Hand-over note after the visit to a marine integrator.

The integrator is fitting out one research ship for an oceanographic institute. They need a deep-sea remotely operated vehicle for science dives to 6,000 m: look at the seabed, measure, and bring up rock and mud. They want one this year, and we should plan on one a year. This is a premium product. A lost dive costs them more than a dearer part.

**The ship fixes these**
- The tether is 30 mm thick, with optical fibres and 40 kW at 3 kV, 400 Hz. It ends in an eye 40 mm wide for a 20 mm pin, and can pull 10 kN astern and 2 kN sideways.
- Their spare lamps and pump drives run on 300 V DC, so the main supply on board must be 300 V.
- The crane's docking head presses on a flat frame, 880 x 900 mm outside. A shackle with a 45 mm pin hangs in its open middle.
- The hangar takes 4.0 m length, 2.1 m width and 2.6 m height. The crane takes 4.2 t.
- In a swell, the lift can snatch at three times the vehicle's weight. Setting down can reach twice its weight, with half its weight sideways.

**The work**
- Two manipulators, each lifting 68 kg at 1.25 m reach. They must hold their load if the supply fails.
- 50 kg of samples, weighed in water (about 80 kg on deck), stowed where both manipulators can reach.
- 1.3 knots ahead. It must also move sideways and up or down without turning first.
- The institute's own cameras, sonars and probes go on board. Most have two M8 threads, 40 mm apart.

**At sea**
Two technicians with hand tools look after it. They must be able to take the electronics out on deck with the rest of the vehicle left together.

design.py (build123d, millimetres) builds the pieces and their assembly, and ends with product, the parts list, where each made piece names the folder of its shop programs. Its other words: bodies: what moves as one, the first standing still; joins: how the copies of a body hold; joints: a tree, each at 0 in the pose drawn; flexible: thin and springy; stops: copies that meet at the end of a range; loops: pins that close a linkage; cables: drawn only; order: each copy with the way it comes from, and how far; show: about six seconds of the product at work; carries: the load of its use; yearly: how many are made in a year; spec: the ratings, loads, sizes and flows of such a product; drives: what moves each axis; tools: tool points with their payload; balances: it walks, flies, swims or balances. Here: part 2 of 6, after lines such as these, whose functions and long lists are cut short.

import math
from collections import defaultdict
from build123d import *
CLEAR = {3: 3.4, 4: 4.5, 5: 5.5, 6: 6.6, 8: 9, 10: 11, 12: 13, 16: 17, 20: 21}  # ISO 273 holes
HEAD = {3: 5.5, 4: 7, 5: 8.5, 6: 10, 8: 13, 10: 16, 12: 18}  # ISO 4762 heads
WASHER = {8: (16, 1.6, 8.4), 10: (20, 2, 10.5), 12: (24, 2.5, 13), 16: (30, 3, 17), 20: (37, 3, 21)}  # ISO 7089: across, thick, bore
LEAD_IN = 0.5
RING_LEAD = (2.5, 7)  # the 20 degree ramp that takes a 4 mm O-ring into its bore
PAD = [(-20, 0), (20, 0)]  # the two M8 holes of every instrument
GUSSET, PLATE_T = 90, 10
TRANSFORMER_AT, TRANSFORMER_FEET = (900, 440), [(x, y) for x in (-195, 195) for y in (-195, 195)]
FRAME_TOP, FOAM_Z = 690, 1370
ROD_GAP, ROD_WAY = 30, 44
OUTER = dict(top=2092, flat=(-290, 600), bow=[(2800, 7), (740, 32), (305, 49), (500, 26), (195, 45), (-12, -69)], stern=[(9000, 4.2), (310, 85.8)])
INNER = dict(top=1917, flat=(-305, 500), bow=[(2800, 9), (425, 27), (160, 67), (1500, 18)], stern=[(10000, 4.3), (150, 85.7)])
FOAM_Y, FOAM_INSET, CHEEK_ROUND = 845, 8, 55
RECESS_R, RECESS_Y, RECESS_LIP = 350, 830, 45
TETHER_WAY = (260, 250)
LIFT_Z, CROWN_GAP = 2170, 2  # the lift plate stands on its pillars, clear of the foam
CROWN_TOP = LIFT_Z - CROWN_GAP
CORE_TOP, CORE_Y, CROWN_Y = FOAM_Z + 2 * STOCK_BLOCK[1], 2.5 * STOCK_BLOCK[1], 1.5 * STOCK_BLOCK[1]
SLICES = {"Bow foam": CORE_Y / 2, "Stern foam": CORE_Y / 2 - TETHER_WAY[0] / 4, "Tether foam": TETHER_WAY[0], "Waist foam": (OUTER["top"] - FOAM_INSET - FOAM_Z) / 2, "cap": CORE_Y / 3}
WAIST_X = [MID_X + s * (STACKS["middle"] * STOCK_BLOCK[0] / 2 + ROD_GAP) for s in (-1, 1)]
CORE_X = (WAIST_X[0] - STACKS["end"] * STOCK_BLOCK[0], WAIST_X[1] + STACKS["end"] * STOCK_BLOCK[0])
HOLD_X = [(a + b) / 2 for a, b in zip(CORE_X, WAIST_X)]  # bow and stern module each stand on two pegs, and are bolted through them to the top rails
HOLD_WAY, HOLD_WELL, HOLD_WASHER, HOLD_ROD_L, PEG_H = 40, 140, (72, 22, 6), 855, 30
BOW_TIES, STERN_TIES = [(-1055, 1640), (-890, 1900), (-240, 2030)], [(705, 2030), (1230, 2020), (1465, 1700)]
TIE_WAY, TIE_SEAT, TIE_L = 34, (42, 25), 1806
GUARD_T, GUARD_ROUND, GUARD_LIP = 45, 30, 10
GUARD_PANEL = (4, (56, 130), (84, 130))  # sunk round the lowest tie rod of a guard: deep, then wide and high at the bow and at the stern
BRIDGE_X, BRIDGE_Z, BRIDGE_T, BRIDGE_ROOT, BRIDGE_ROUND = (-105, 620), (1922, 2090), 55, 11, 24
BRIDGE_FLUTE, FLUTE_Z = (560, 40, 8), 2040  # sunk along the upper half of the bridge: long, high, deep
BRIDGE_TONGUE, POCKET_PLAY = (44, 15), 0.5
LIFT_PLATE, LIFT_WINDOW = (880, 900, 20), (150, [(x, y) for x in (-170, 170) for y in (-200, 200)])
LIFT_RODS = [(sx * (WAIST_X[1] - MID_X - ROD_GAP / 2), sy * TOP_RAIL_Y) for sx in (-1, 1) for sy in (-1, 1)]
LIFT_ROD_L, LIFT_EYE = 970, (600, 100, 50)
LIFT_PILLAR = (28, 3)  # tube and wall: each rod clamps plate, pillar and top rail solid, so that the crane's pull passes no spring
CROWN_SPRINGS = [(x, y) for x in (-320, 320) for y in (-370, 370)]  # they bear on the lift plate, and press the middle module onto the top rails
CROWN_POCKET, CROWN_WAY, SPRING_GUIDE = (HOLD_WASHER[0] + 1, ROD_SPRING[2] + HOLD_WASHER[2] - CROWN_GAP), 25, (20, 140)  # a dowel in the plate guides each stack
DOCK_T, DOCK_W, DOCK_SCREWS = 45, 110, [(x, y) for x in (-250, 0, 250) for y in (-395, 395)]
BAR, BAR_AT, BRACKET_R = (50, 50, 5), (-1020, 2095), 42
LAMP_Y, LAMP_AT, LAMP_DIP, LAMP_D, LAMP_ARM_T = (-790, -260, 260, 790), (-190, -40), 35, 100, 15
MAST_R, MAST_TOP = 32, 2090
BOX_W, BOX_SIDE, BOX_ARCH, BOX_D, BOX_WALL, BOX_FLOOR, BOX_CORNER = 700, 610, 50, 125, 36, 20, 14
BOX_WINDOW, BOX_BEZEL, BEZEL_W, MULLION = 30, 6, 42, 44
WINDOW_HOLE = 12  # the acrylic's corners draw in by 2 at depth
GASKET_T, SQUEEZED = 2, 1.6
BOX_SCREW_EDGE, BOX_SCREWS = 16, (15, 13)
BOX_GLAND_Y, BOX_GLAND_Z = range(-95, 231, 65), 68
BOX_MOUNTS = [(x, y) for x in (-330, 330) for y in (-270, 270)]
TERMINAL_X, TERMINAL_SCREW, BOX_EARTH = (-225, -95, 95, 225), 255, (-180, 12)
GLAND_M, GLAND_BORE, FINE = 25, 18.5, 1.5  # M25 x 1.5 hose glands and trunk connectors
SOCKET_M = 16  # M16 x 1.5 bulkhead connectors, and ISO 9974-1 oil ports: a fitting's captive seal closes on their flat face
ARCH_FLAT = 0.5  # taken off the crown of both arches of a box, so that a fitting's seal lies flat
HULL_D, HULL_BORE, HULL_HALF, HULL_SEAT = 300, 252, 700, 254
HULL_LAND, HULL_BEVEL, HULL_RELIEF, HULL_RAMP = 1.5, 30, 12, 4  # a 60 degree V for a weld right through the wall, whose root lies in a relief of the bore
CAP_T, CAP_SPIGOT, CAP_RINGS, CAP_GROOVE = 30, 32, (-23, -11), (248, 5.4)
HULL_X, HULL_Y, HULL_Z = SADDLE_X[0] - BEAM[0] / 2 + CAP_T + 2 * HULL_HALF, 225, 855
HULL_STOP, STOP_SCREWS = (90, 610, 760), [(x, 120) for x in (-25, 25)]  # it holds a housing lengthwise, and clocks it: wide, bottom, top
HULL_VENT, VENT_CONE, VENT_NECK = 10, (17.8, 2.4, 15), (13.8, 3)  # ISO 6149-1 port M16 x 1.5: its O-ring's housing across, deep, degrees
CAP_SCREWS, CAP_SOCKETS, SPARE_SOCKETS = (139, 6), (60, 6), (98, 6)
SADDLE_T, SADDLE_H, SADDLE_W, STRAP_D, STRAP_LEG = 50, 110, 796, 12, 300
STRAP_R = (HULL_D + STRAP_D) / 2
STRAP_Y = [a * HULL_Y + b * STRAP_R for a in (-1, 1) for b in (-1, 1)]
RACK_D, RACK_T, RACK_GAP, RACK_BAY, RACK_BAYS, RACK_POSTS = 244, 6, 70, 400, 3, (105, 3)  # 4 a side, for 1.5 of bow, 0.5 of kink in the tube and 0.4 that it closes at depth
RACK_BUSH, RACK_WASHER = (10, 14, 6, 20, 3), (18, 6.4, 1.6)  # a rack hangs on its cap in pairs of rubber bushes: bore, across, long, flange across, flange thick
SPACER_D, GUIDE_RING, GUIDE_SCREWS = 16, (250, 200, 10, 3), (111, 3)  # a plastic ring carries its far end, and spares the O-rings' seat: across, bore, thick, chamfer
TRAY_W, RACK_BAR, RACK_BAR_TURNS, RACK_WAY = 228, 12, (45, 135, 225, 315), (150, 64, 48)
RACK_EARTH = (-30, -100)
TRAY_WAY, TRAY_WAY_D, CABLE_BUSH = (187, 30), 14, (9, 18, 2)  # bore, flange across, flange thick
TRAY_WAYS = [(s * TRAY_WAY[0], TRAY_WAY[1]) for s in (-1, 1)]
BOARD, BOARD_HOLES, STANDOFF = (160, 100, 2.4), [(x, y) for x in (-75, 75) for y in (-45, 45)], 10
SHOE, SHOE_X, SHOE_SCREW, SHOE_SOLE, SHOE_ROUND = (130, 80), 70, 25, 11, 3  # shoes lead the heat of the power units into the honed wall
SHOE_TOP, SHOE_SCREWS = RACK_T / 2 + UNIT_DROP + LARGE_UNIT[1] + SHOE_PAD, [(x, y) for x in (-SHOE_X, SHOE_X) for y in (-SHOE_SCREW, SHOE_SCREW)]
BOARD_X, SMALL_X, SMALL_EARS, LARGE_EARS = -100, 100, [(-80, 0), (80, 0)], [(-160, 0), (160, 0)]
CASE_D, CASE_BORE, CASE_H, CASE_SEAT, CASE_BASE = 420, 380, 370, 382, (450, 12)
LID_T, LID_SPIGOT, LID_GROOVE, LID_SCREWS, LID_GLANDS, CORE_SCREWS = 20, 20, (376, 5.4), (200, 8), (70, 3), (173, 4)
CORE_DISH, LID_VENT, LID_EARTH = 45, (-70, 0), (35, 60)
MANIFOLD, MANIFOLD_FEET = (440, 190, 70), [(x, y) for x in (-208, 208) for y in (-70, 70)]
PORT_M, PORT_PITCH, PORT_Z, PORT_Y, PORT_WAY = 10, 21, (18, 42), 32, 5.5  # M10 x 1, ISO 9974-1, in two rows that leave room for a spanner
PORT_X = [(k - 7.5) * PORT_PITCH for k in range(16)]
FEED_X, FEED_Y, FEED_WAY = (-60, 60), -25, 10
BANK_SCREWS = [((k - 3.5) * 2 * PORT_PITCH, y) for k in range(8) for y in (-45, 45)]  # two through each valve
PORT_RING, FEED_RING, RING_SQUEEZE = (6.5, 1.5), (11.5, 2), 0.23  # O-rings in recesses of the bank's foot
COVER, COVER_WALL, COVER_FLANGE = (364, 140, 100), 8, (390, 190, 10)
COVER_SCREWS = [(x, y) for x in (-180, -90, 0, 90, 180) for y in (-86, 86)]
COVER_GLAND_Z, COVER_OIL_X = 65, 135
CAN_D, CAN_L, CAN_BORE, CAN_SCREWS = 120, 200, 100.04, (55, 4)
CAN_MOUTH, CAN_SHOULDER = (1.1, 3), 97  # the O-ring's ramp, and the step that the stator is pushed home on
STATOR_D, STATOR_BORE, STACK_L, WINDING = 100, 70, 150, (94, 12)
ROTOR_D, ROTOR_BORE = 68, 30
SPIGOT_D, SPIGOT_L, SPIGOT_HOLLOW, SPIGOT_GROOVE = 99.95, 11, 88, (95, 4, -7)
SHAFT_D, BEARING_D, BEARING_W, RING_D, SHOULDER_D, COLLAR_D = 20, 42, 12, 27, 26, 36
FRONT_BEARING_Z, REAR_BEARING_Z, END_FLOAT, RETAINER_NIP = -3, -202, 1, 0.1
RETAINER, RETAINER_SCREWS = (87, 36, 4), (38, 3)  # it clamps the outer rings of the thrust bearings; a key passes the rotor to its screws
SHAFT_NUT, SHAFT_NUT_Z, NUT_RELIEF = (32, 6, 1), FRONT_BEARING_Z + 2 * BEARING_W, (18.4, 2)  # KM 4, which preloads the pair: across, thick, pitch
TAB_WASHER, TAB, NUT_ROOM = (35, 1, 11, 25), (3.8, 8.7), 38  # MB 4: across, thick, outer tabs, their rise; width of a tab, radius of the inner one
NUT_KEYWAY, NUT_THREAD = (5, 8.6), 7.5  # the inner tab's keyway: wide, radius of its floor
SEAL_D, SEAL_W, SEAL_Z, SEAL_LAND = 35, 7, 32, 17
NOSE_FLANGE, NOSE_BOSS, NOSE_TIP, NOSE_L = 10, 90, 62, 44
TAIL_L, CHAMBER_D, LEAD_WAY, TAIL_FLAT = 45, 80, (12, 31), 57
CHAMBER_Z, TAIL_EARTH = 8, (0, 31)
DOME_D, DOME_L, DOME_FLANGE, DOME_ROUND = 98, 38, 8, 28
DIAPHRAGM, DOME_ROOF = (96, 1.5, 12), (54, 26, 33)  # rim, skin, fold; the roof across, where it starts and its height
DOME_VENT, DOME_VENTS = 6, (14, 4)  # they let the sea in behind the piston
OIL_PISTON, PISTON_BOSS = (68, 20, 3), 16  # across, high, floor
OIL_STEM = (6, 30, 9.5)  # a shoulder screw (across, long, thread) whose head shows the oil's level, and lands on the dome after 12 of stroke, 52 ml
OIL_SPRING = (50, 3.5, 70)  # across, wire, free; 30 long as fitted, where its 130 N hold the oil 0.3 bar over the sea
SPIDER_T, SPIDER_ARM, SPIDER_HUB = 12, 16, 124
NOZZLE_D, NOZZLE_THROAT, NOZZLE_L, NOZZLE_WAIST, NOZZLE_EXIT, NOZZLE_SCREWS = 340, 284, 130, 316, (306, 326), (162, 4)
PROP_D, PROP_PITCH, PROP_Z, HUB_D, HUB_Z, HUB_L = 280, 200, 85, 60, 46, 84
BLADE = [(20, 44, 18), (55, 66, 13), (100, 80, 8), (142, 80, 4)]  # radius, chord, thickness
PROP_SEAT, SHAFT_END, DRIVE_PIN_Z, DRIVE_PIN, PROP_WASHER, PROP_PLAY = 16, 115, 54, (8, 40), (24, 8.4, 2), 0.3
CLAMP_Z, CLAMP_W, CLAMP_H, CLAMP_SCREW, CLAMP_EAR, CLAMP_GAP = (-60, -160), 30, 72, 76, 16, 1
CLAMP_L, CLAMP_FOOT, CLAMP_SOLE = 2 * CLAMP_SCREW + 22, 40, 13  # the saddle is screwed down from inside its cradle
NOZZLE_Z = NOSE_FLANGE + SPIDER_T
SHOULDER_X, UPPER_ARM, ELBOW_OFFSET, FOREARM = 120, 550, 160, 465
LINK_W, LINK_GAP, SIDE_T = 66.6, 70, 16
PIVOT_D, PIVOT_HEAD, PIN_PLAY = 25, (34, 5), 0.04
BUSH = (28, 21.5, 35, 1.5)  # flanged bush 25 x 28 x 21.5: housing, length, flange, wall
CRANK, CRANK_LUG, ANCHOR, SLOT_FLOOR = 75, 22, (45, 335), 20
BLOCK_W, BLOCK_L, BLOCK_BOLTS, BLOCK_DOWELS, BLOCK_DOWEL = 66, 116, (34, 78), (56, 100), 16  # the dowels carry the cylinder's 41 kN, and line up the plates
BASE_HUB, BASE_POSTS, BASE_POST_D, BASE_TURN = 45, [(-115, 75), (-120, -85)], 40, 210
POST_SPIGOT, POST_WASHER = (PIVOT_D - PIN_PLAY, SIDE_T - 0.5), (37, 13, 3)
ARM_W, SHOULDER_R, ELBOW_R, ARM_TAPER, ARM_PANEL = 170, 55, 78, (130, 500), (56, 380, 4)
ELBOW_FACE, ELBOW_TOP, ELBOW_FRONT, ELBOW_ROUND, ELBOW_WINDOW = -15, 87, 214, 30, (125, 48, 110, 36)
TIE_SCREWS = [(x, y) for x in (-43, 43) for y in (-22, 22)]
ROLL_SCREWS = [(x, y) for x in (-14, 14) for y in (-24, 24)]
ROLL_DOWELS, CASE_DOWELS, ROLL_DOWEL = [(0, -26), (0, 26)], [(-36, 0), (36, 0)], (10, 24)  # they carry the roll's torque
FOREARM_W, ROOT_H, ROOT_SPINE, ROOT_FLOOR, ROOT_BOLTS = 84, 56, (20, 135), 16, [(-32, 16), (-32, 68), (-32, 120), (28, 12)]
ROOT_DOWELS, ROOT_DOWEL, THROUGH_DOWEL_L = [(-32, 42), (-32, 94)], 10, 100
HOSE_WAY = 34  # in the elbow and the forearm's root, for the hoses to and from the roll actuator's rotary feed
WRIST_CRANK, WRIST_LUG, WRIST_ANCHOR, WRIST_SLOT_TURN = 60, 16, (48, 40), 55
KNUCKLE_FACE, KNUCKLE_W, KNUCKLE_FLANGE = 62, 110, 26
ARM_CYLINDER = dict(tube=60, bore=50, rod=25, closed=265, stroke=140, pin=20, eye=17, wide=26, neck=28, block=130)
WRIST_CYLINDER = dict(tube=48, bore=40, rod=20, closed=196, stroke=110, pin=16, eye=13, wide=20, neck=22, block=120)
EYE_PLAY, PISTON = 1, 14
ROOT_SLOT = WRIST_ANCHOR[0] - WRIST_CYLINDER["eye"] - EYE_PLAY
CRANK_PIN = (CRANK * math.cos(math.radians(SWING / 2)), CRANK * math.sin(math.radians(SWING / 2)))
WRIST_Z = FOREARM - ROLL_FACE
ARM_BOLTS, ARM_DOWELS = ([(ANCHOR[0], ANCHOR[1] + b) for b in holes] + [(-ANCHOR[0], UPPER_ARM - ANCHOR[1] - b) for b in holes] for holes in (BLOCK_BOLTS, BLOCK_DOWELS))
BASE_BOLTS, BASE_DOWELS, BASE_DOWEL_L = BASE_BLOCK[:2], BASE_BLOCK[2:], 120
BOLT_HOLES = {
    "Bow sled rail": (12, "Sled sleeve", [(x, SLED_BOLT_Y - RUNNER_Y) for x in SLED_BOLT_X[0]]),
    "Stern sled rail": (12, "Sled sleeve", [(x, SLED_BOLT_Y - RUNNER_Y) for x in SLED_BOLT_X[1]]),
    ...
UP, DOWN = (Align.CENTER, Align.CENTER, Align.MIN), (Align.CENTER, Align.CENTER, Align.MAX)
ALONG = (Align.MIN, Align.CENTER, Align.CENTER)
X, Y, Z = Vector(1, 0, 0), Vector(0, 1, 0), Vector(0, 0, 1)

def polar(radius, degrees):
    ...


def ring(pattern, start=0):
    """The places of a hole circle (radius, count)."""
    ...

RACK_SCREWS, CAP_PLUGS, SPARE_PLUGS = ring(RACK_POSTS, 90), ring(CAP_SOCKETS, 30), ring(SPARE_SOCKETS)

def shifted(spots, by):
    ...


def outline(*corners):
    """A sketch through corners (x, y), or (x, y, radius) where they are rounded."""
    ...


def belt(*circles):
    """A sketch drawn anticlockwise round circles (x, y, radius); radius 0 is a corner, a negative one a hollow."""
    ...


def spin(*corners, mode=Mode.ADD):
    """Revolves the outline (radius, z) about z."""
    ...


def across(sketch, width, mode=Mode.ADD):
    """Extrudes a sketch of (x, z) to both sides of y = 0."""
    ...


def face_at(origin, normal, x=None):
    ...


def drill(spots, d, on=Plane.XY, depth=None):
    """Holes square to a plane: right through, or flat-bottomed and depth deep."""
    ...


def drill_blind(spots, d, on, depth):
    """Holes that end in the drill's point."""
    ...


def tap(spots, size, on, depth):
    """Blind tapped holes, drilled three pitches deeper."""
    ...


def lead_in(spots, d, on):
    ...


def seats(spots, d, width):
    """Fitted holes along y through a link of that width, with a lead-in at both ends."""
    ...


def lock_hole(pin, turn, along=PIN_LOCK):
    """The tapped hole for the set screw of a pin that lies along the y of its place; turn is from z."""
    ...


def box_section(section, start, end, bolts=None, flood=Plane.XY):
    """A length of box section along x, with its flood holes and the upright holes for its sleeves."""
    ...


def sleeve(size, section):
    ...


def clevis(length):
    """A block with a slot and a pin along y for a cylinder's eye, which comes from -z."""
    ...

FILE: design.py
# Foam pack and guards: sketches are (x, z), and the thickness runs across the vehicle


def side_outline(shape, inset=0, start=-2000, end=2000, foot=FOAM_Z):
    with BuildSketch() as sketch:
        with BuildLine():
            ends = []
            for x, arcs, way in ((shape["flat"][0], shape["bow"], -1), (shape["flat"][1], shape["stern"], 1)):
                spot, heading = Vector(x, shape["top"] - inset), Vector(way, 0)
                for radius, turn in arcs:
                    arc = JernArc(spot, heading, abs(radius - inset), -way * turn)
                    spot, heading = arc @ 1, arc % 1
                ends.append(spot)
            Line(*[(x, shape["top"] - inset) for x in shape["flat"]])
            Polyline(ends[0], (ends[0].X, FOAM_Z - 100), (ends[1].X, FOAM_Z - 100), ends[1])
        make_face()
        with Locations((start, foot)):
            Rectangle(end - start, 1000, align=Align.MIN, mode=Mode.INTERSECT)
    return sketch.sketch


def foam_section(width, **span):
    """A slice of the pack's outline, ahead of the core, behind it or on top of it."""
    extrude(side_outline(OUTER, FOAM_INSET, **span), amount=width, dir=Z)
    drill(BOW_TIES + STERN_TIES, TIE_WAY)


def make_bow_foam():
    with BuildPart() as foam:
        foam_section(SLICES["Bow foam"], end=CORE_X[0])
    return foam.part


def make_stern_foam():
    with BuildPart() as foam:
        foam_section(SLICES["Stern foam"], start=CORE_X[1])
    return foam.part


def make_tether_foam():
    with BuildPart() as foam:
        foam_section(SLICES["Tether foam"], start=CORE_X[1], foot=FOAM_Z + TETHER_WAY[1])
    return foam.part


def foam_cap(end, well=False):
    """A slice over the core of the bow (end 0) or the stern (end 1); a well lets a spanner down to the module's rod."""
    start, stop = sorted((CORE_X[end], WAIST_X[end]))
    with BuildPart() as cap:
        foam_section(SLICES["cap"], start=start, end=stop, foot=CORE_TOP)
        if well:
            drill([(HOLD_X[end], SLICES["cap"] / 2)], HOLD_WELL, Plane.XZ.offset(-CORE_TOP))
    return cap.part


def make_bow_cap():
    return foam_cap(0)


def make_bow_well_cap():
    return foam_cap(0, well=True)


def make_stern_cap():
    return foam_cap(1)


def make_stern_well_cap():
    return foam_cap(1, well=True)


def cheek(ties, **span):
    with BuildPart() as slab:
        extrude(side_outline(OUTER, FOAM_INSET, **span), amount=FOAM_Y - CORE_Y, dir=Z)
        fillet(slab.edges().group_by(Axis.Z)[-1].sort_by(Axis.Y)[0], CHEEK_ROUND)
        drill(ties, CLEAR[16])
    return slab.part


def make_bow_cheek():
    return cheek(BOW_TIES, end=WAIST_X[0])


def make_stern_cheek():
    return cheek(STERN_TIES, start=WAIST_X[1])


def make_starboard_bow_cheek():
    return other_hand(make_bow_cheek())


def make_starboard_stern_cheek():
    return other_hand(make_stern_cheek())


def make_waist_foam():
    with BuildPart() as waist:
        with BuildSketch() as plan:
            with Locations((0, CROWN_Y)):
                Rectangle(WAIST_X[1] - WAIST_X[0], FOAM_Y - CROWN_Y, align=(Align.CENTER, Align.MIN))
            with Locations((0, RECESS_Y)):
                Circle(RECESS_R, mode=Mode.SUBTRACT)
            fillet([v for v in plan.vertices().group_by(Axis.Y)[-1] if abs(v.X) < RECESS_R + 1], RECESS_LIP)
        extrude(amount=SLICES["Waist foam"])
    return waist.part


def make_crown_foam():
    with BuildPart() as crown:
        Box(WAIST_X[1] - WAIST_X[0], 2 * CROWN_Y, CROWN_TOP - CORE_TOP, align=UP)
        drill(LIFT_RODS, ROD_WAY)
        drill(CROWN_SPRINGS, CROWN_POCKET[0], Plane.XY.offset(CROWN_TOP - CORE_TOP), CROWN_POCKET[1])
        drill(CROWN_SPRINGS, CROWN_WAY)
    return crown.part


def tongue_outline(play=0):
    """The back of the bridge, whose tongues run behind both guards to their tie rods."""
    half, z, corners = BRIDGE_TONGUE[0] / 2 + play, STERN_TIES[0][1], []
    for s, edge, tie, levels in ((1, BRIDGE_X[1], STERN_TIES[0][0], BRIDGE_Z), (-1, BRIDGE_X[0], BOW_TIES[2][0], BRIDGE_Z[::-1])):
        x, tip, root = edge + s * (play - POCKET_PLAY), tie + s * (half + 8), BRIDGE_ROOT - play
        tongue = [(x, z - s * half, root), (tip, z - s * half, half - 2), (tip, z + s * half, half - 2), (x, z + s * half, root)]
        corners += [(x, levels[0] - s * play, BRIDGE_ROUND + 2 + play), *tongue, (x, levels[1] + s * play, BRIDGE_ROUND + 2 + play)]
    return outline(*corners)


def bar_bracket_outline(play=0):
    return belt((*BOW_TIES[1], BRACKET_R + play), (*BAR_AT, BRACKET_R + play))


def mast_outline(play=0):
    return belt((*STERN_TIES[1], MAST_R + play), (STERN_TIES[1][0], MAST_TOP, MAST_R + play))


def panel_outline(end):
    with BuildSketch() as panel:
        with Locations((BOW_TIES[0], STERN_TIES[-1])[end]):
            RectangleRounded(*GUARD_PANEL[1 + end], 12)
    return panel.sketch


def guard(ties, pocket, panel, **span):
    with BuildPart() as band:
        extrude(side_outline(OUTER, foot=FOAM_Z - GUARD_T), amount=GUARD_T, dir=Z)
        fillet(band.edges().group_by(Axis.Z)[-1].filter_by(lambda e: e.center().Y > FOAM_Z - GUARD_T + 1), GUARD_ROUND)
        extrude(side_outline(INNER, foot=FOAM_Z - GUARD_T), amount=GUARD_T, dir=Z, mode=Mode.SUBTRACT)
        inner = side_outline(INNER).wire().moved(Pos(Z=GUARD_T))
        fillet(band.edges().group_by(Axis.Z)[-1].filter_by(lambda e: inner.distance_to(e.center()) < 0.01 and e.center().Y > FOAM_Z + 1), GUARD_LIP)
        extrude(side_outline(OUTER, -GUARD_T, **span), amount=GUARD_T, dir=Z, mode=Mode.INTERSECT)
        extrude(tongue_outline(POCKET_PLAY), amount=BRIDGE_TONGUE[1], dir=Z, mode=Mode.SUBTRACT)
        extrude(pocket, amount=PLATE_T, dir=Z, mode=Mode.SUBTRACT)
        extrude(Pos(Z=GUARD_T) * panel, amount=GUARD_PANEL[0], dir=-Z, mode=Mode.SUBTRACT)
        drill(ties, CLEAR[16])
        drill(ties, TIE_SEAT[0], Plane.XY.offset(GUARD_T), TIE_SEAT[1])
    return band.part


def other_hand(piece, about=Plane.XY):
    with BuildPart() as mirrored:
        add(mirror(piece, about, mode=Mode.PRIVATE))
    return mirrored.part


def make_port_bow_guard():
    return guard(BOW_TIES, bar_bracket_outline(POCKET_PLAY), panel_outline(0), end=BRIDGE_X[0])


def make_port_stern_guard():
    return guard(STERN_TIES, mast_outline(POCKET_PLAY), panel_outline(1), start=BRIDGE_X[1])


def make_starboard_bow_guard():
    return other_hand(make_port_bow_guard())


def make_starboard_stern_guard():
    return other_hand(make_port_stern_guard())


def bridge_outline():
    left, right = BRIDGE_X[0] + POCKET_PLAY, BRIDGE_X[1] - POCKET_PLAY
    return outline((left, BRIDGE_Z[0], BRIDGE_ROUND + 2), (right, BRIDGE_Z[0], BRIDGE_ROUND + 2), (right, BRIDGE_Z[1], BRIDGE_ROUND + 2), (left, BRIDGE_Z[1], BRIDGE_ROUND + 2))


def flute_outline():
    with BuildSketch() as flute:
        with Locations((sum(BRIDGE_X) / 2, FLUTE_Z)):
            SlotOverall(*BRIDGE_FLUTE[:2])
    return flute.sketch


def make_port_bridge():
    with BuildPart() as bridge:
        extrude(tongue_outline(), amount=BRIDGE_TONGUE[1], dir=Z)
        extrude(bridge_outline(), amount=BRIDGE_T, dir=Z)
        fillet(bridge.edges().group_by(Axis.Z)[-1], BRIDGE_ROUND)
        extrude(Pos(Z=BRIDGE_T) * flute_outline(), amount=BRIDGE_FLUTE[2], dir=-Z, mode=Mode.SUBTRACT)
        drill([BOW_TIES[2], STERN_TIES[0]], CLEAR[16])
    return bridge.part


def make_starboard_bridge():
    return other_hand(make_port_bridge())


def make_lift_plate():
    with BuildPart() as plate:
        with BuildSketch():
            RectangleRounded(*LIFT_PLATE[:2], 15)
        extrude(amount=LIFT_PLATE[2])
        drill(LIFT_WINDOW[1], LIFT_WINDOW[0])
        drill(LIFT_RODS, CLEAR[20])
        drill(DOCK_SCREWS, 10)
        drill(CROWN_SPRINGS, SPRING_GUIDE[0])
    return plate.part


def make_lift_pillar():
    d, wall = LIFT_PILLAR
    return make_ring(d, d - 2 * wall, LIFT_Z - FOAM_Z)


def make_lift_eye():
    length, height, hole = LIFT_EYE
    with BuildPart() as eye:
        extrude(belt((-length / 2, 0, 0), (length / 2, 0, 0), (length / 2, height / 4, 0), (0, height - hole, hole), (-length / 2, height / 4, 0)), amount=LIFT_PLATE[2], dir=Z)
        drill([(0, height - hole)], hole)
    return eye.part


def make_docking_pad():
    with BuildPart() as pad:
        with BuildSketch():
            RectangleRounded(*LIFT_PLATE[:2], 15)
            RectangleRounded(LIFT_PLATE[0] - 2 * DOCK_W, LIFT_PLATE[1] - 2 * DOCK_W, 40, mode=Mode.SUBTRACT)
        extrude(amount=DOCK_T)
        drill(LIFT_RODS, WASHER[20][0] + 9)
        drill(DOCK_SCREWS, CLEAR[10])
        drill(DOCK_SCREWS, WASHER[10][0] + 2, Plane.XY.offset(DOCK_T), DOCK_T / 2)
    return pad.part


def make_lamp_bar():
    with BuildPart() as bar:
        box_section(BAR, -FOAM_Y, FOAM_Y, BOLT_HOLES["Lamp bar"])
    return bar.part


def make_bar_sleeve():
    return sleeve(8, BAR)


def make_bar_bracket():
    with BuildPart() as bracket:
        extrude(bar_bracket_outline(), amount=PLATE_T, dir=Z)
        drill([BOW_TIES[1]], CLEAR[16])
    return bracket.part


def make_lamp_arm():
    with BuildPart() as arm:
        extrude(belt((-BAR[0] / 2, -BAR[1] / 2 + 5, 0), (-BAR[0] / 2, BAR[1] / 2 - 5, 0), (LAMP_AT[0] + 75, 15, 15), (*LAMP_AT, 34), (LAMP_AT[0] + 85, -40, -22)), amount=LAMP_ARM_T, dir=Z)
        drill(shifted([polar(x, LAMP_DIP) for x, _ in PAD], LAMP_AT), CLEAR[8])
    return arm.part


def make_mast():
    with BuildPart() as mast:
        extrude(mast_outline(), amount=PLATE_T, dir=Z)
        drill([STERN_TIES[1]], CLEAR[16])
        drill(shifted(PAD, (STERN_TIES[1][0], MAST_TOP)), CLEAR[8])
    return mast.part


# Junction boxes: x along the vehicle, y up, z out of the window


def box_outline(inset=0):
    radius = ((BOX_W / 2) ** 2 + BOX_ARCH**2) / (2 * BOX_ARCH)
    with BuildSketch() as sketch:
        Rectangle(BOX_W - 2 * inset, 2 * BOX_SIDE)
        for s in (-1, 1):
            with Locations((0, s * (BOX_SIDE / 2 + BOX_ARCH - radius))):
                Circle(radius - inset, mode=Mode.INTERSECT)
        fillet(sketch.vertices(), BOX_CORNER)
    return sketch.sketch


def box_screws():
    radius = ((BOX_W / 2) ** 2 + BOX_ARCH**2) / (2 * BOX_ARCH)
    half, arch = BOX_W / 2 - BOX_SCREW_EDGE, lambda x: BOX_SIDE / 2 + BOX_ARCH - radius + math.sqrt((radius - BOX_SCREW_EDGE) ** 2 - x * x)
    top = [(x, arch(x)) for x in (half * (2 * k / BOX_SCREWS[0] - 1) for k in range(BOX_SCREWS[0]))]
    side = [(half, arch(half) * (1 - 2 * k / BOX_SCREWS[1])) for k in range(BOX_SCREWS[1])]
    return [(s * x, s * y) for s in (1, -1) for x, y in top + side]


BOX_GLANDS = [face_at((s * BOX_W / 2, y, BOX_GLAND_Z), X * s) for s in (-1, 1) for y in BOX_GLAND_Y] + [face_at((0, ARCH_FLAT - BOX_SIDE / 2 - BOX_ARCH, BOX_GLAND_Z), -Y)]
BOX_VENT = face_at((0, BOX_SIDE / 2 + BOX_ARCH - ARCH_FLAT, BOX_GLAND_Z), Y)  # lets the air out as the oil goes in


def make_junction_box():
    with BuildPart() as box:
        with BuildSketch():
            add(box_outline())
            Rectangle(2 * BOX_W, BOX_SIDE + 2 * (BOX_ARCH - ARCH_FLAT), mode=Mode.INTERSECT)
        extrude(amount=BOX_D, dir=Z)
        extrude(Pos(Z=BOX_FLOOR) * box_outline(BOX_WALL), amount=BOX_D, dir=Z, mode=Mode.SUBTRACT)
        tap(box_screws(), 6, Plane.XY.offset(BOX_D), 14)
        tap([(x, s * TERMINAL_SCREW) for x in TERMINAL_X for s in (-1, 1)], 6, Plane.XY.offset(BOX_FLOOR), 11)
        tap(BOX_MOUNTS, 10, face_at((0, 0, 0), -Z), 20)
        for gland in BOX_GLANDS:
            drill([(0, 0)], GLAND_M, gland, BOX_WALL + 2)
        drill([(0, 0)], SOCKET_M, BOX_VENT, BOX_WALL + 2)
        tap([BOX_EARTH], 5, Plane.XY.offset(BOX_FLOOR), 11)
    return box.part


def make_box_gasket():
    with BuildPart() as gasket:
        extrude(box_outline(), amount=GASKET_T, dir=Z)
        extrude(box_outline(BOX_WALL), amount=GASKET_T, dir=Z, mode=Mode.SUBTRACT)
        drill(box_screws(), CLEAR[6])
    return gasket.part


def make_box_window():
    with BuildPart() as window:
        extrude(box_outline(), amount=BOX_WINDOW, dir=Z)
        drill(box_screws(), WINDOW_HOLE)
    return window.part


def make_box_bezel():
    with BuildPart() as bezel:
        extrude(box_outline(), amount=BOX_BEZEL, dir=Z)
        with BuildSketch() as panes:
            add(box_outline(BEZEL_W))
            Rectangle(MULLION, 2 * BOX_SIDE, mode=Mode.SUBTRACT)
            fillet(panes.vertices().filter_by_position(Axis.X, -MULLION, MULLION), BOX_CORNER)
        extrude(amount=BOX_BEZEL, mode=Mode.SUBTRACT)
        drill(box_screws(), CLEAR[6])
    return bezel.part


# Pressure housings: z runs aft along the axis from the stern end of the tube


def grooves(radius, groove, places):
    """The corners of O-ring grooves (diameter, width) in a spigot, toward +z."""
    return [c for z in places for c in ((radius, z - groove[1] / 2), (groove[0] / 2, z - groove[1] / 2), (groove[0] / 2, z + groove[1] / 2), (radius, z + groove[1] / 2))]


def make_housing_half():
    bore, seat, root = HULL_BORE / 2, HULL_SEAT / 2, HULL_SEAT / 2 + HULL_LAND
    bevel = (HULL_D / 2 - root) * math.tan(math.radians(HULL_BEVEL))
    with BuildPart() as half:  # two halves, lined up by a clamp in their reliefs and girth welded, since the lathe takes 1000 mm
        spin((seat, -HULL_HALF), (root, -HULL_HALF), (HULL_D / 2, bevel - HULL_HALF), (HULL_D / 2, -1), (HULL_D / 2 - 1, 0), (seat + RING_LEAD[0], 0), (seat, -RING_LEAD[1]), (seat, -CAP_SPIGOT - 3), (bore, -CAP_SPIGOT - 3 - HULL_RAMP), (bore, HULL_RELIEF + HULL_RAMP - HULL_HALF), (seat, HULL_RELIEF - HULL_HALF))
        tap(ring(CAP_SCREWS), 8, Plane.XY, 18)
    return half.part


def end_cap():
    spigot = HULL_SEAT / 2 - 0.04
    spin((0, -CAP_SPIGOT), (spigot - 1, -CAP_SPIGOT), (spigot, 1 - CAP_SPIGOT), *grooves(spigot, CAP_GROOVE, CAP_RINGS), (spigot, 0), (HULL_D / 2, 0), (HULL_D / 2, CAP_T - 3), (HULL_D / 2 - 3, CAP_T), (0, CAP_T))
    drill(ring(CAP_SCREWS), CLEAR[8])


def make_blank_cap():
    wide, deep, angle = VENT_CONE
    foot = wide / 2 - deep * math.tan(math.radians(angle))
    with BuildPart() as cap:
        end_cap()
        drill([(0, 0)], HULL_VENT)  # for the vacuum test
        drill([(0, 0)], SOCKET_M, Plane.XY.offset(CAP_T), 18)
        spin((0, CAP_T), (wide / 2, CAP_T), (foot, CAP_T - deep), (0, CAP_T - deep - foot), mode=Mode.SUBTRACT)
        tap(STOP_SCREWS, 10, Plane.XY.offset(CAP_T), 18)
    return cap.part


def make_connector_cap():
    with BuildPart() as cap:
        end_cap()
        for spots, size in ((CAP_PLUGS, GLAND_M), (SPARE_PLUGS, SOCKET_M)):
            drill(spots, size - FINE)
            drill(spots, size, Plane.XY.offset(CAP_T), 18)
        tap(RACK_SCREWS, 6, face_at((0, 0, -CAP_SPIGOT), -Z, -X), 18)
    return cap.part


def make_housing_saddle():
    with BuildPart() as saddle:
        with BuildSketch():
            Rectangle(SADDLE_W, SADDLE_H, align=(Align.CENTER, Align.MIN))
            with GridLocations(2 * HULL_Y, 0, 2, 1):
                with Locations((0, HULL_Z - FRAME_TOP)):
                    Circle(HULL_D / 2, mode=Mode.SUBTRACT)
        extrude(amount=SADDLE_T / 2, both=True)
        drill([(y, 0) for y in STRAP_Y], CLEAR[12], Plane.XZ)
    return saddle.part


def make_housing_strap():
    with BuildPart() as strap:
        with BuildLine() as path:
            Line((-STRAP_R, -STRAP_LEG), (-STRAP_R, 0))
            CenterArc((0, 0), STRAP_R, 180, -180)
            Line((STRAP_R, 0), (STRAP_R, -STRAP_LEG))
        with BuildSketch(face_at((-STRAP_R, -STRAP_LEG, 0), Y)):
            Circle(STRAP_D / 2)
        sweep(path=path.wire())
    return strap.part


def make_rack_disc():
    with BuildPart() as disc:
        with BuildSketch():
            Circle(RACK_D / 2)
            with GridLocations(0, 2 * RACK_WAY[2], 1, 2):
                SlotOverall(*RACK_WAY[:2], mode=Mode.SUBTRACT)
            with Locations(*[Rot(Z=a) * Pos(RACK_D / 2, 0) for a in RACK_BAR_TURNS]):
                Rectangle(2 * RACK_BAR + 8, RACK_BAR + 0.2, mode=Mode.SUBTRACT)
        extrude(amount=RACK_T)
        drill(RACK_SCREWS, RACK_BUSH[1])
        drill([RACK_EARTH, *ring(GUIDE_SCREWS)], 5)
    return disc.part


def make_rack_tray():
    with BuildPart() as tray:
        Box(RACK_BAY, TRAY_W, RACK_T, align=UP)
        drill(shifted(BOARD_HOLES, (BOARD_X, 0)), 3)
        drill(shifted(SMALL_EARS, (SMALL_X, 0)) + LARGE_EARS, 5)
        drill(TRAY_WAYS, TRAY_WAY_D)
    return tray.part


def make_rack_bar():
    with BuildPart() as bar:
        Box(RACK_BAYS * (RACK_BAY + RACK_T) + RACK_T, RACK_BAR, RACK_BAR, align=ALONG)
    return bar.part


def make_rack_spacer():
    """From the rack's first disc. Its spigot passes both bushes, and takes the screw's pull off them."""
    bore, flange, spigot = CLEAR[6] / 2, RACK_BUSH[4], RACK_BUSH[0] / 2
    tip = -RACK_T - flange
    with BuildPart() as spacer:
        spin((bore, tip), (spigot - LEAD_IN / 2, tip), (spigot, tip + LEAD_IN), (spigot, flange), (SPACER_D / 2, flange), (SPACER_D / 2, RACK_GAP), (bore, RACK_GAP))
    return spacer.part


def make_guide_ring():
    d, bore, thick, edge = GUIDE_RING
    with BuildPart() as guide:
        spin((bore / 2, 0), (d / 2 - edge, 0), (d / 2, edge), (d / 2, thick - edge), (d / 2 - edge, thick), (bore / 2, thick))
        drill(ring(GUIDE_SCREWS), CLEAR[5])
    return guide.part


def make_heat_shoe():
    """Drawn about the housing's axis."""
    screws, top = [(s * SHOE_SCREW, 0) for s in (-1, 1)], Plane.XZ.offset(HULL_BORE / 2)
    with BuildPart() as shoe:
        with BuildSketch():
            Circle((HULL_BORE - PIN_PLAY) / 2)
            with Locations((0, -SHOE_TOP)):
                Rectangle(SHOE[0], HULL_BORE, align=(Align.CENTER, Align.MAX), mode=Mode.INTERSECT)
        extrude(amount=SHOE[1] / 2, both=True)
        fillet(shoe.edges().filter_by(GeomType.CIRCLE), SHOE_ROUND)
        drill(screws, CLEAR[5], top)
        drill(screws, HEAD[5] + 1.5, top, HULL_BORE / 2 - SHOE_TOP - SHOE_SOLE)
    return shoe.part


def bare_board():
    with BuildPart() as board:
        Box(*BOARD, align=UP)
        drill(BOARD_HOLES, 3.2)
    return board.part


def make_control_board():
    return bare_board()


def make_relay_board():
    return bare_board()


def make_stabiliser_board():
    return bare_board()


# Transformer case and valve packs


def make_transformer_shell():
    with BuildPart() as shell:
        spin((CASE_BORE / 2, 0), (CASE_D / 2, 0), (CASE_D / 2, CASE_H), (CASE_SEAT / 2 + RING_LEAD[0], CASE_H), (CASE_SEAT / 2, CASE_H - RING_LEAD[1]), (CASE_SEAT / 2, CASE_H - LID_SPIGOT - 3), (CASE_BORE / 2, CASE_H - LID_SPIGOT - 4))
        tap(ring(LID_SCREWS), 8, Plane.XY.offset(CASE_H), 18)
    return shell.part


def make_transformer_base():
    with BuildPart() as base:
        with BuildSketch():
            RectangleRounded(CASE_BASE[0], CASE_BASE[0], 30)
        extrude(amount=CASE_BASE[1])
        drill(TRANSFORMER_FEET, CLEAR[10])
    return base.part


def make_transformer_lid():
    spigot = CASE_SEAT / 2 - 0.05
    with BuildPart() as lid:
        spin((0, -LID_SPIGOT), (spigot - 1, -LID_SPIGOT), (spigot, 1 - LID_SPIGOT), *grooves(spigot, LID_GROOVE, [-LID_SPIGOT / 2]), (spigot, 0), (CASE_D / 2, 0), (CASE_D / 2, LID_T - 1), (CASE_D / 2 - 1, LID_T), (0, LID_T))
        drill(ring(LID_SCREWS), CLEAR[8])
        drill(ring(LID_GLANDS), GLAND_M)
        drill([LID_VENT], SOCKET_M)
        tap(ring(CORE_SCREWS, 45), 12, face_at((0, 0, -LID_SPIGOT), -Z), 22)
        tap([LID_EARTH], 5, face_at((0, 0, -LID_SPIGOT), -Z), 11)
    return lid.part


SERVICE_PORTS = [face_at((x, MANIFOLD[1] / 2, PORT_Z[k % 2]), Y) for k, x in enumerate(PORT_X)]
FEED_PORTS = [face_at((x, -MANIFOLD[1] / 2, PORT_Z[0]), -Y) for x in FEED_X]

BANK_PORTS = {"Port O-ring": ([(x, PORT_Y) for x in PORT_X], PORT_WAY, PORT_RING), "Feed O-ring": ([(x, FEED_Y) for x in FEED_X], FEED_WAY, FEED_RING)}


def make_valve_manifold():
    length, width, height = MANIFOLD
    top = Plane.XY.offset(height)
    with BuildPart() as manifold:
        Box(length, width, height, align=UP)
        for ports, y, way, size in ((SERVICE_PORTS, PORT_Y, PORT_WAY, PORT_M), (FEED_PORTS, FEED_Y, FEED_WAY, SOCKET_M)):
            for port in ports:
                drill_blind([(port.origin.X, y)], way, top, height - port.origin.Z + way / 2 + 1)
                drill_blind([(0, 0)], way + 1, port, width / 2 - abs(y) + way / 2 + 1)
                drill_blind([(0, 0)], size - (1 if size == PORT_M else FINE), port, 16)
                drill([(0, 0)], size, port, 12)
        tap(COVER_SCREWS + BANK_SCREWS, 6, top, 15)
        drill(MANIFOLD_FEET, CLEAR[8])
    return manifold.part


def cover_flange(thickness):
    with BuildSketch() as sketch:
        RectangleRounded(*COVER_FLANGE[:2], 10)
    extrude(sketch.sketch, amount=thickness)
    drill(COVER_SCREWS, CLEAR[6])


def cover_room(depth):
    with BuildSketch() as sketch:
        RectangleRounded(*COVER[:2], 12)
    extrude(sketch.sketch, amount=depth, mode=Mode.SUBTRACT)


COVER_PORTS = [face_at((s * (COVER[0] / 2 + COVER_WALL), 0, COVER_GLAND_Z), X * s) for s in (-1, 1)]
COVER_OIL = [face_at((s * COVER_OIL_X, -COVER[1] / 2 - COVER_WALL, COVER_GLAND_Z), -Y) for s in (-1, 1)]


def make_valve_cover():
    with BuildPart() as cover:
        with BuildSketch():
            RectangleRounded(COVER[0] + 2 * COVER_WALL, COVER[1] + 2 * COVER_WALL, 12 + COVER_WALL)
        extrude(amount=COVER[2])
        cover_flange(COVER_FLANGE[2])
        cover_room(COVER[2] - COVER_WALL)
        for port in COVER_PORTS:
            drill([(0, 0)], GLAND_M, port, COVER_WALL + 2)
        for port in COVER_OIL:
            drill([(0, 0)], PORT_M, port, COVER_WALL + 2)
        drill([(0, 0)], SOCKET_M)
    return cover.part


def make_valve_gasket():
    with BuildPart() as gasket:
        cover_flange(GASKET_T)
        cover_room(GASKET_T)
    return gasket.part


# Thrusters


def make_thruster_can():
    bore, (mouth, ramp), step = CAN_BORE / 2, CAN_MOUTH, -(CAN_L + STACK_L) / 2
    with BuildPart() as can:
        spin((bore + mouth, 0), (bore, -ramp), (bore, step), (CAN_SHOULDER / 2, step), (CAN_SHOULDER / 2, SPIGOT_L + 2 - CAN_L), (bore, SPIGOT_L + 2 - CAN_L), (bore, ramp - CAN_L), (bore + mouth, -CAN_L), (CAN_D / 2, -CAN_L), (CAN_D / 2, 0))
        tap(ring(CAN_SCREWS, 45), 5, Plane.XY, 15)
        tap(ring(CAN_SCREWS, 45), 5, face_at((0, 0, -CAN_L), -Z), 15)
    return can.part


def spigot(floor, *hollow):
    """The corners of an end piece's spigot, from its bearing seat's mouth at z = floor to the flange at z = 0."""
    r, seat = SPIGOT_D / 2, BEARING_D / 2
    return [(seat, floor + LEAD_IN), (seat + LEAD_IN, floor), *hollow, (r - LEAD_IN, -SPIGOT_L), (r, LEAD_IN - SPIGOT_L), *grooves(r, SPIGOT_GROOVE, SPIGOT_GROOVE[2:]), (r, 0), (CAN_D / 2, 0)]


def make_thruster_nose():
    floor, hollow, room, lip = FRONT_BEARING_Z + RETAINER_NIP, SPIGOT_HOLLOW / 2, NUT_ROOM / 2, SEAL_D / 2 - 2.5
    with BuildPart() as nose:
        spin(*spigot(floor, (hollow, floor), (hollow, -SPIGOT_L)), (CAN_D / 2, NOSE_FLANGE), (NOSE_BOSS / 2, NOSE_FLANGE), (NOSE_BOSS / 2, NOZZLE_Z), (NOSE_TIP / 2, NOSE_L), (SEAL_D / 2 + LEAD_IN, NOSE_L), (SEAL_D / 2, NOSE_L - 3 * LEAD_IN), (SEAL_D / 2, SEAL_Z), (lip, SEAL_Z), (lip, SEAL_Z - 2), (room, SEAL_Z - 2), (room, SHAFT_NUT_Z), (BEARING_D / 2, SHAFT_NUT_Z))
        drill(ring(CAN_SCREWS, 45), CLEAR[5])
        tap(ring(RETAINER_SCREWS), 4, face_at((0, 0, floor), -Z), 8)
    return nose.part


def make_bearing_retainer():
    with BuildPart() as retainer:
        Cylinder(RETAINER[0] / 2, RETAINER[2], align=UP)
        drill([(0, 0)], RETAINER[1])
        drill(ring(RETAINER_SCREWS), CLEAR[4])
    return retainer.part


TAIL_PORT, TAIL_FILL, TAIL_BLEED = (face_at(way * TAIL_FLAT + Z * (TAIL_L / 2 + 4), way) for way in (X, -Y, Y))


def make_thruster_tail():
    """Drawn like the nose, with its spigot toward -z."""
    shoulder = -REAR_BEARING_Z - CAN_L + END_FLOAT
    with BuildPart() as tail:
        spin(*spigot(-SPIGOT_L), (CAN_D / 2, TAIL_L), (CHAMBER_D / 2, TAIL_L), (CHAMBER_D / 2, CHAMBER_Z), (COLLAR_D / 2, CHAMBER_Z), (COLLAR_D / 2, shoulder), (BEARING_D / 2, shoulder))
        drill(ring(CAN_SCREWS, 45), CLEAR[5])
        drill(ring((LEAD_WAY[1], 2)), LEAD_WAY[0])
        drill([TAIL_EARTH], 5)
        for port in (TAIL_PORT, TAIL_FILL, TAIL_BLEED):
            with Locations(port):
                Box(CAN_D, 30, CAN_D, align=UP, mode=Mode.SUBTRACT)
            drill([(0, 0)], SOCKET_M, port, TAIL_FLAT - CHAMBER_D / 2 + 2)
    return tail.part


def make_thruster_dome():
    (rim, skin, _), (roof, eaves, deep) = DIAPHRAGM, DOME_ROOF
    with BuildPart() as dome:
        spin((rim / 2 + 0.5, 0), (CAN_D / 2, 0), (CAN_D / 2, DOME_FLANGE), (DOME_D / 2, DOME_FLANGE), (DOME_D / 2, DOME_L, DOME_ROUND), (CLEAR[OIL_STEM[0]] / 2, DOME_L), (CLEAR[OIL_STEM[0]] / 2, deep), (roof / 2, deep), (CHAMBER_D / 2, eaves), (CHAMBER_D / 2, skin * 0.8), (rim / 2 + 0.5, skin * 0.8))
        drill(ring(CAN_SCREWS, 45), CLEAR[5])
        drill(ring(DOME_VENTS), DOME_VENT)
    return dome.part


def spring_room():
    """The ring in the piston that its spring stands in."""
    with BuildSketch(Plane.XY.offset(OIL_PISTON[2])) as room:
        Circle(OIL_SPRING[0] / 2 + 1)
        Circle(PISTON_BOSS / 2, mode=Mode.SUBTRACT)
    return room.sketch


def make_oil_piston():
    d, high, floor = OIL_PISTON
    with BuildPart() as piston:
        spin((0, 0), (d / 2, 0, 3), (d / 2, high), (0, high))
        extrude(spring_room(), amount=high - floor, mode=Mode.SUBTRACT)
        tap([(0, 0)], 5, Plane.XY.offset(high), 12)
    return piston.part


def keyway_outline():
    """(y, z): from the thread's relief to past its chamfer."""
    with BuildSketch() as keyway:
        with Locations((0, SHAFT_NUT_Z + TAB_WASHER[1] + NUT_THREAD / 2)):
            SlotCenterToCenter(NUT_THREAD, NUT_KEYWAY[0], rotation=90)
    return keyway.sketch


def make_thruster_shaft(stock=0):
    """With stock, as it leaves the lathe: that much is left for grinding on the bearing seats and the seal's land."""
    r, land, seat, stack = (SHAFT_D + stock) / 2, (SEAL_LAND + stock) / 2, ROTOR_BORE / 2 - 0.02, (CAN_L - STACK_L) / 2
    rear, step, thread, nose = REAR_BEARING_Z + BEARING_W, HUB_Z + LEAD_IN, SHAFT_NUT_Z + NUT_THREAD, LEAD_IN + stock / 2
    relief = [(r, SHAFT_NUT_Z - NUT_RELIEF[1]), (NUT_RELIEF[0] / 2, SHAFT_NUT_Z - NUT_RELIEF[1]), (NUT_RELIEF[0] / 2, SHAFT_NUT_Z), (SHAFT_D / 2, SHAFT_NUT_Z)]
    with BuildPart() as shaft:
        spin((0, REAR_BEARING_Z - 1), (r - nose, REAR_BEARING_Z - 1), (r, REAR_BEARING_Z - 1 + nose), (r, rear), (SHOULDER_D / 2, rear), (SHOULDER_D / 2, stack - CAN_L - 2), (seat, stack - CAN_L), (seat, -stack), (COLLAR_D / 2, -stack), (COLLAR_D / 2, 6 - stack), (SHOULDER_D / 2, 6 - stack), (SHOULDER_D / 2, FRONT_BEARING_Z), (r, FRONT_BEARING_Z), *relief, (SHAFT_D / 2, thread), (land, thread + SHAFT_D / 2 - land), (land, step - 3 * (land - PROP_SEAT / 2)), (PROP_SEAT / 2, step), (PROP_SEAT / 2, SHAFT_END - LEAD_IN), (PROP_SEAT / 2 - LEAD_IN, SHAFT_END), (0, SHAFT_END))
        tap([(0, 0)], 8, Plane.XY.offset(SHAFT_END), 18)
        drill([(0, DRIVE_PIN_Z)], DRIVE_PIN[0], Plane.XZ)
        if not stock:
            extrude(Plane.YZ.offset(NUT_KEYWAY[1]) * keyway_outline(), amount=SHAFT_D, dir=X, mode=Mode.SUBTRACT)
    return shaft.part


def make_wet_bearing():
    outer, length = SEAL_D / 2 + 0.05, NOSE_L - SEAL_Z - SEAL_W
    with BuildPart() as bush:
        spin((SEAL_LAND / 2 + 0.1, 0), (outer - LEAD_IN, 0), (outer, LEAD_IN), (outer, length + 1.5), (SEAL_LAND / 2 + 0.1, length + 1.5))
    return bush.part


PROPELLER_AXIS = Plane((0, 0, 0), Z, X + Y).location


def make_propeller():
    """Drawn as it stands in the powder bed, on edge and corner to corner."""
    with BuildPart() as blade:
        for radius, chord, thick in BLADE:
            with BuildSketch(Plane((radius, 0, PROP_Z), Y, X)):
                Ellipse(chord / 2, thick / 2, rotation=math.degrees(math.atan(PROP_PITCH / (2 * math.pi * radius))))
        loft()
        Cylinder(PROP_D / 2, 4 * PROP_Z, mode=Mode.INTERSECT)
    with BuildPart() as propeller:
        spin((0, HUB_Z), (HUB_D / 2, HUB_Z), (HUB_D / 2, HUB_Z + HUB_L - 22, 40), (HUB_D / 4, HUB_Z + HUB_L), (0, HUB_Z + HUB_L))
        with PolarLocations(0, 4, 45):
            add(blade.part)
        drill([(0, 0)], PROP_SEAT + PROP_PLAY)
        lead_in([(0, 0)], PROP_SEAT + PROP_PLAY, face_at((0, 0, HUB_Z), -Z))
        drill([(0, 0)], PROP_WASHER[0] + 1, Plane.XY.offset(HUB_Z + HUB_L), HUB_Z + HUB_L - SHAFT_END + PROP_PLAY)  # the washer seats on the shaft
        with Locations((0, 0, DRIVE_PIN_Z + DRIVE_PIN[0] / 2 + PROP_PLAY)):
            Box(DRIVE_PIN[0] + PROP_PLAY, DRIVE_PIN[1] + 1, HUB_L, align=DOWN, mode=Mode.SUBTRACT)
    with BuildPart() as standing_up:
        add(PROPELLER_AXIS * propeller.part)
    return standing_up.part


def make_nozzle_spider():
    with BuildPart() as spider:
        with BuildSketch() as sketch:
            Circle(SPIDER_HUB / 2 + 2)
            with PolarLocations(0, 2, 45, 180):
                SlotCenterToCenter(2 * NOZZLE_SCREWS[0], SPIDER_ARM)
            fillet([v for v in sketch.vertices() if abs(Vector(v).length - SPIDER_HUB / 2 - 2) < 0.01 and abs(v.Y) > 1], 10)
            Circle(NOSE_BOSS / 2 + 0.2, mode=Mode.SUBTRACT)
        extrude(amount=SPIDER_T)
        drill(ring(CAN_SCREWS, 45), CLEAR[5])
        drill(ring(NOZZLE_SCREWS, 45), CLEAR[6])
    return spider.part


def make_nozzle():
    outer, throat, mouth = NOZZLE_D / 2, NOZZLE_THROAT / 2, NOZZLE_SCREWS[0] - 6
    with BuildPart() as nozzle:
        spin((mouth, 0), (outer, 0), (outer, 0.25 * NOZZLE_L, 30), (NOZZLE_WAIST / 2, 0.72 * NOZZLE_L, 60), (NOZZLE_EXIT[1] / 2, NOZZLE_L), (NOZZLE_EXIT[0] / 2, NOZZLE_L), (throat, 0.72 * NOZZLE_L, 60), (throat, 0.2 * NOZZLE_L, 50))
        tap(ring(NOZZLE_SCREWS, 45), 6, face_at((0, 0, 0), -Z), 16)
    return nozzle.part


def make_clamp_saddle():
    """Drawn about the can's axis, with its foot toward -x."""
    with BuildPart() as saddle:
        with BuildSketch():
            with Locations((-CLAMP_H, 0)):
                Rectangle(CLAMP_H - CLAMP_GAP / 2, CLAMP_L, align=(Align.MIN, Align.CENTER))
            Circle(CAN_D / 2, mode=Mode.SUBTRACT)
        extrude(amount=CLAMP_W / 2, both=True)
        tap([(s * CLAMP_SCREW, 0) for s in (-1, 1)], 8, Plane.YZ.offset(-CLAMP_GAP / 2), 22)
        feet = [(s * CLAMP_FOOT, 0) for s in (-1, 1)]
        drill(feet, CLEAR[8], Plane.YZ)
        drill(feet, HEAD[8] + 1, Plane.YZ, CLAMP_H - CLAMP_SOLE)
    return saddle.part


def make_clamp_cap():
    with BuildPart() as cap:
        with BuildSketch() as sketch:
            Circle(CAN_D / 2 + 7)
            Rectangle(2 * CLAMP_EAR, CLAMP_L)
            with Locations((CLAMP_GAP / 2, 0)):
                Rectangle(CAN_D, CLAMP_L, align=(Align.MIN, Align.CENTER), mode=Mode.INTERSECT)
            fillet([v for v in sketch.vertices() if abs(v.X - CLAMP_EAR) < 0.01 and abs(v.Y) < CLAMP_SCREW], 6.5)
            Circle(CAN_D / 2, mode=Mode.SUBTRACT)
        extrude(amount=CLAMP_W / 2, both=True)
        drill([(s * CLAMP_SCREW, 0) for s in (-1, 1)], CLEAR[8], Plane.YZ)
    return cap.part


# Arms


def make_base_plate():
    """Drawn with the cylinder's line along x."""
    on = Plane.XY.rotated((0, 0, -BASE_TURN))
    with BuildPart() as plate:
        extrude(on * belt((0, 0, BASE_HUB), (*BASE_POSTS[0], 24), (*BASE_DOWELS[1], 30), (*BASE_POSTS[1], 24)), amount=SIDE_T, dir=Z)
        extrude(on * outline((-140, 20, 12), (-275, -100, 12), (-150, -55, 12)), amount=SIDE_T, dir=Z, mode=Mode.SUBTRACT)
        drill(BASE_BOLTS, CLEAR[12], on)
        for spots, d in (([(0, 0), *BASE_POSTS], PIVOT_D), (BASE_DOWELS, BLOCK_DOWEL)):
            drill(spots, d, on)
            lead_in(spots, d, on.offset(SIDE_T))
    return plate.part


def make_base_post():
    """Its spigots stand in reamed holes of both base plates."""
    r, end = POST_SPIGOT[0] / 2, LINK_GAP / 2 + POST_SPIGOT[1]
    half = [(BASE_POST_D / 2, LINK_GAP / 2 - 1), (BASE_POST_D / 2 - 1, LINK_GAP / 2), (r, LINK_GAP / 2), (r, end - 1), (r - 1, end), (CLEAR[12] / 2, end)]
    with BuildPart() as post:
        spin(*half, *[(x, -z) for x, z in half[::-1]])
    return post.part


def make_anchor_block():
    with BuildPart() as block:
        clevis(BLOCK_L)
        drill([(0, b) for b in BLOCK_BOLTS], CLEAR[12], Plane.XZ)
        seats([(0, b) for b in BLOCK_DOWELS], BLOCK_DOWEL, LINK_GAP)
    return block.part


def make_yoke():
    hub, middle, slot = LINK_W / 2, SHOULDER_X / 2, ARM_CYLINDER["wide"] + EYE_PLAY
    front, rear = (SHOULDER_X + CRANK_PIN[0], -CRANK_PIN[1]), (-CRANK_PIN[0], CRANK_PIN[1])
    with BuildPart() as yoke:
        across(belt((middle, -hub, 0), (middle + 15, -hub - 35, -35), (*front, CRANK_LUG), (SHOULDER_X, 0, hub), (middle, hub, 0)), LINK_W)
        extrude(belt((middle, hub, 0), (middle - 15, hub + 35, -35), (*rear, CRANK_LUG), (0, 0, hub), (middle, -hub, 0)), amount=hub, both=True)
        with Locations((SHOULDER_X + SLOT_FLOOR, 0, 0)):
            Box(CRANK, slot, 4 * CRANK, align=ALONG, mode=Mode.SUBTRACT)
        with Locations((-SLOT_FLOOR - CRANK, 0, 0)):
            Box(CRANK, 4 * CRANK, slot, align=ALONG, mode=Mode.SUBTRACT)
        seats([(SHOULDER_X, 0)], BUSH[0], LINK_W)
        seats([front], ARM_CYLINDER["pin"], LINK_W)
        for (x, y), d in (((0, 0), BUSH[0]), (rear, ARM_CYLINDER["pin"])):
            drill([(x, y)], d)
            lead_in([(x, y)], d, Plane.XY.offset(hub))
            lead_in([(x, -y)], d, face_at((0, 0, -hub), -Z))
        lock_hole(Pos(front[0], 0, front[1]), 90)
        lock_hole(Pos(*rear) * Rot(X=90), 180)
    return yoke.part


def side_plate(edge, pivots, bolts, bolt, dowels, panel):
    """A link's side, its inner face on z = 0, with dowel holes (places, size) and a sunk panel (middle, width, length) outside."""
    with BuildPart() as plate:
        extrude(edge, amount=SIDE_T, dir=Z)
        with BuildSketch(Plane.XY.offset(SIDE_T)):
            with Locations(panel[0]):
                RectangleRounded(*panel[1:], 12)
        extrude(amount=-ARM_PANEL[2], mode=Mode.SUBTRACT)
        drill(bolts, bolt)
        for spots, d in ((pivots, PIVOT_D), dowels):
            drill(spots, d)
            lead_in(spots, d, Plane.XY.offset(SIDE_T))
    return plate.part


def upper_arm_side(bolt):
    half = ARM_W / 2
    edge = belt((0, 0, SHOULDER_R), (half - 60, ARM_TAPER[0], 60), (half - 60, ARM_TAPER[1], 60), (0, UPPER_ARM, ELBOW_R), (60 - half, ARM_TAPER[1], 60), (60 - half, ARM_TAPER[0], 60))
    return side_plate(edge, [(0, 0), (0, UPPER_ARM)], ARM_BOLTS, bolt, (ARM_DOWELS, BLOCK_DOWEL), ((0, UPPER_ARM / 2), *ARM_PANEL[:2]))


def make_right_upper_arm():
    return upper_arm_side(12)


def make_left_upper_arm():
    return other_hand(upper_arm_side(CLEAR[12]))


def make_elbow():
    hub, lug = LINK_W / 2, (-CRANK_PIN[0], CRANK_PIN[1])
    with BuildPart() as elbow:
        across(belt((0, 0, hub), (ELBOW_OFFSET - 80, ELBOW_FACE - 30, -30), (ELBOW_FRONT, ELBOW_FACE, 0), (ELBOW_FRONT - ELBOW_ROUND, ELBOW_TOP - ELBOW_ROUND, ELBOW_ROUND), (*lug, CRANK_LUG)), LINK_W)
        with BuildSketch(Plane.XZ):
            with Locations(ELBOW_WINDOW[:2]):
                SlotOverall(*ELBOW_WINDOW[2:])
        extrude(amount=LINK_W, both=True, mode=Mode.SUBTRACT)
        with Locations((-SLOT_FLOOR - CRANK, 0, 0)):
            Box(CRANK, ARM_CYLINDER["wide"] + EYE_PLAY, 4 * CRANK, align=ALONG, mode=Mode.SUBTRACT)
        seats([(0, 0)], BUSH[0], LINK_W)
        seats([lug], ARM_CYLINDER["pin"], LINK_W)
        lock_hole(Pos(lug[0], 0, lug[1]), -90)
        face = face_at((ELBOW_OFFSET, 0, ELBOW_FACE), -Z)
        tap(TIE_SCREWS, 8, face, 18)
        drill_blind(CASE_DOWELS, ROLL_DOWEL[0], face, ROLL_DOWEL[1] / 2 + 2)
        drill([(0, 0)], HOSE_WAY, face, ELBOW_WINDOW[1] - ELBOW_FACE)
    return elbow.part


def make_forearm_root():
    back, (spine, reach) = -FOREARM_W / 2, ROOT_SPINE
    with BuildPart() as root:
        across(belt((back, 0, 0), (-back, 0, 0), (*WRIST_ANCHOR, WRIST_LUG), (back + spine + 11, ROOT_H + 11, -11), (back + spine, reach, 0), (back, reach, 0)), LINK_GAP)
        with Locations((ROOT_SLOT, 0, 0)):
            Box(CRANK, WRIST_CYLINDER["wide"] + EYE_PLAY, 4 * CRANK, align=ALONG, mode=Mode.SUBTRACT)
        seats([WRIST_ANCHOR], WRIST_CYLINDER["pin"], LINK_GAP)
        lock_hole(Pos(WRIST_ANCHOR[0], 0, WRIST_ANCHOR[1]), 90)
        drill(ROOT_BOLTS, CLEAR[8], Plane.XZ)
        seats(ROOT_DOWELS, ROOT_DOWEL, LINK_GAP)
        drill_blind(ROLL_DOWELS, ROLL_DOWEL[0], face_at((0, 0, 0), -Z), ROLL_DOWEL[1] / 2 + 2)
        drill([(0, 0)], HOSE_WAY)
        drill(ROLL_SCREWS, CLEAR[8])
        drill(ROLL_SCREWS, HEAD[8] + 1, Plane.XY.offset(reach), reach - ROOT_FLOOR)
    return root.part


def forearm_side(bolt):
    half = FOREARM_W / 2
    return side_plate(belt((-half + 6, 6, 6), (half - 6, 6, 6), (0, WRIST_Z, half)), [(0, WRIST_Z)], ROOT_BOLTS, bolt, (ROOT_DOWELS, ROOT_DOWEL), ((6, WRIST_Z / 2 + 10), 48, 170))


def make_right_forearm():
    return forearm_side(8)


def make_left_forearm():
    return other_hand(forearm_side(CLEAR[8]))


def make_knuckle():
    half = KNUCKLE_W / 2
    with BuildPart() as knuckle:
        across(belt((0, 0, LINK_W / 2), (WRIST_CRANK, 0, WRIST_LUG), (half, KNUCKLE_FACE, 0), (-half, KNUCKLE_FACE, 0), (-half, KNUCKLE_FACE - KNUCKLE_FLANGE, 0)), LINK_W)
        with Locations(Rot(Y=WRIST_SLOT_TURN) * Pos(SLOT_FLOOR, 0, 0)):
            Box(CRANK, WRIST_CYLINDER["wide"] + EYE_PLAY, 4 * CRANK, align=ALONG, mode=Mode.SUBTRACT)
        seats([(0, 0)], BUSH[0], LINK_W)
        seats([(WRIST_CRANK, 0)], WRIST_CYLINDER["pin"], LINK_W)
        lock_hole(Pos(X=WRIST_CRANK), 90)
        tap(TIE_SCREWS, 8, Plane.XY.offset(KNUCKLE_FACE), 18)
    return knuckle.part
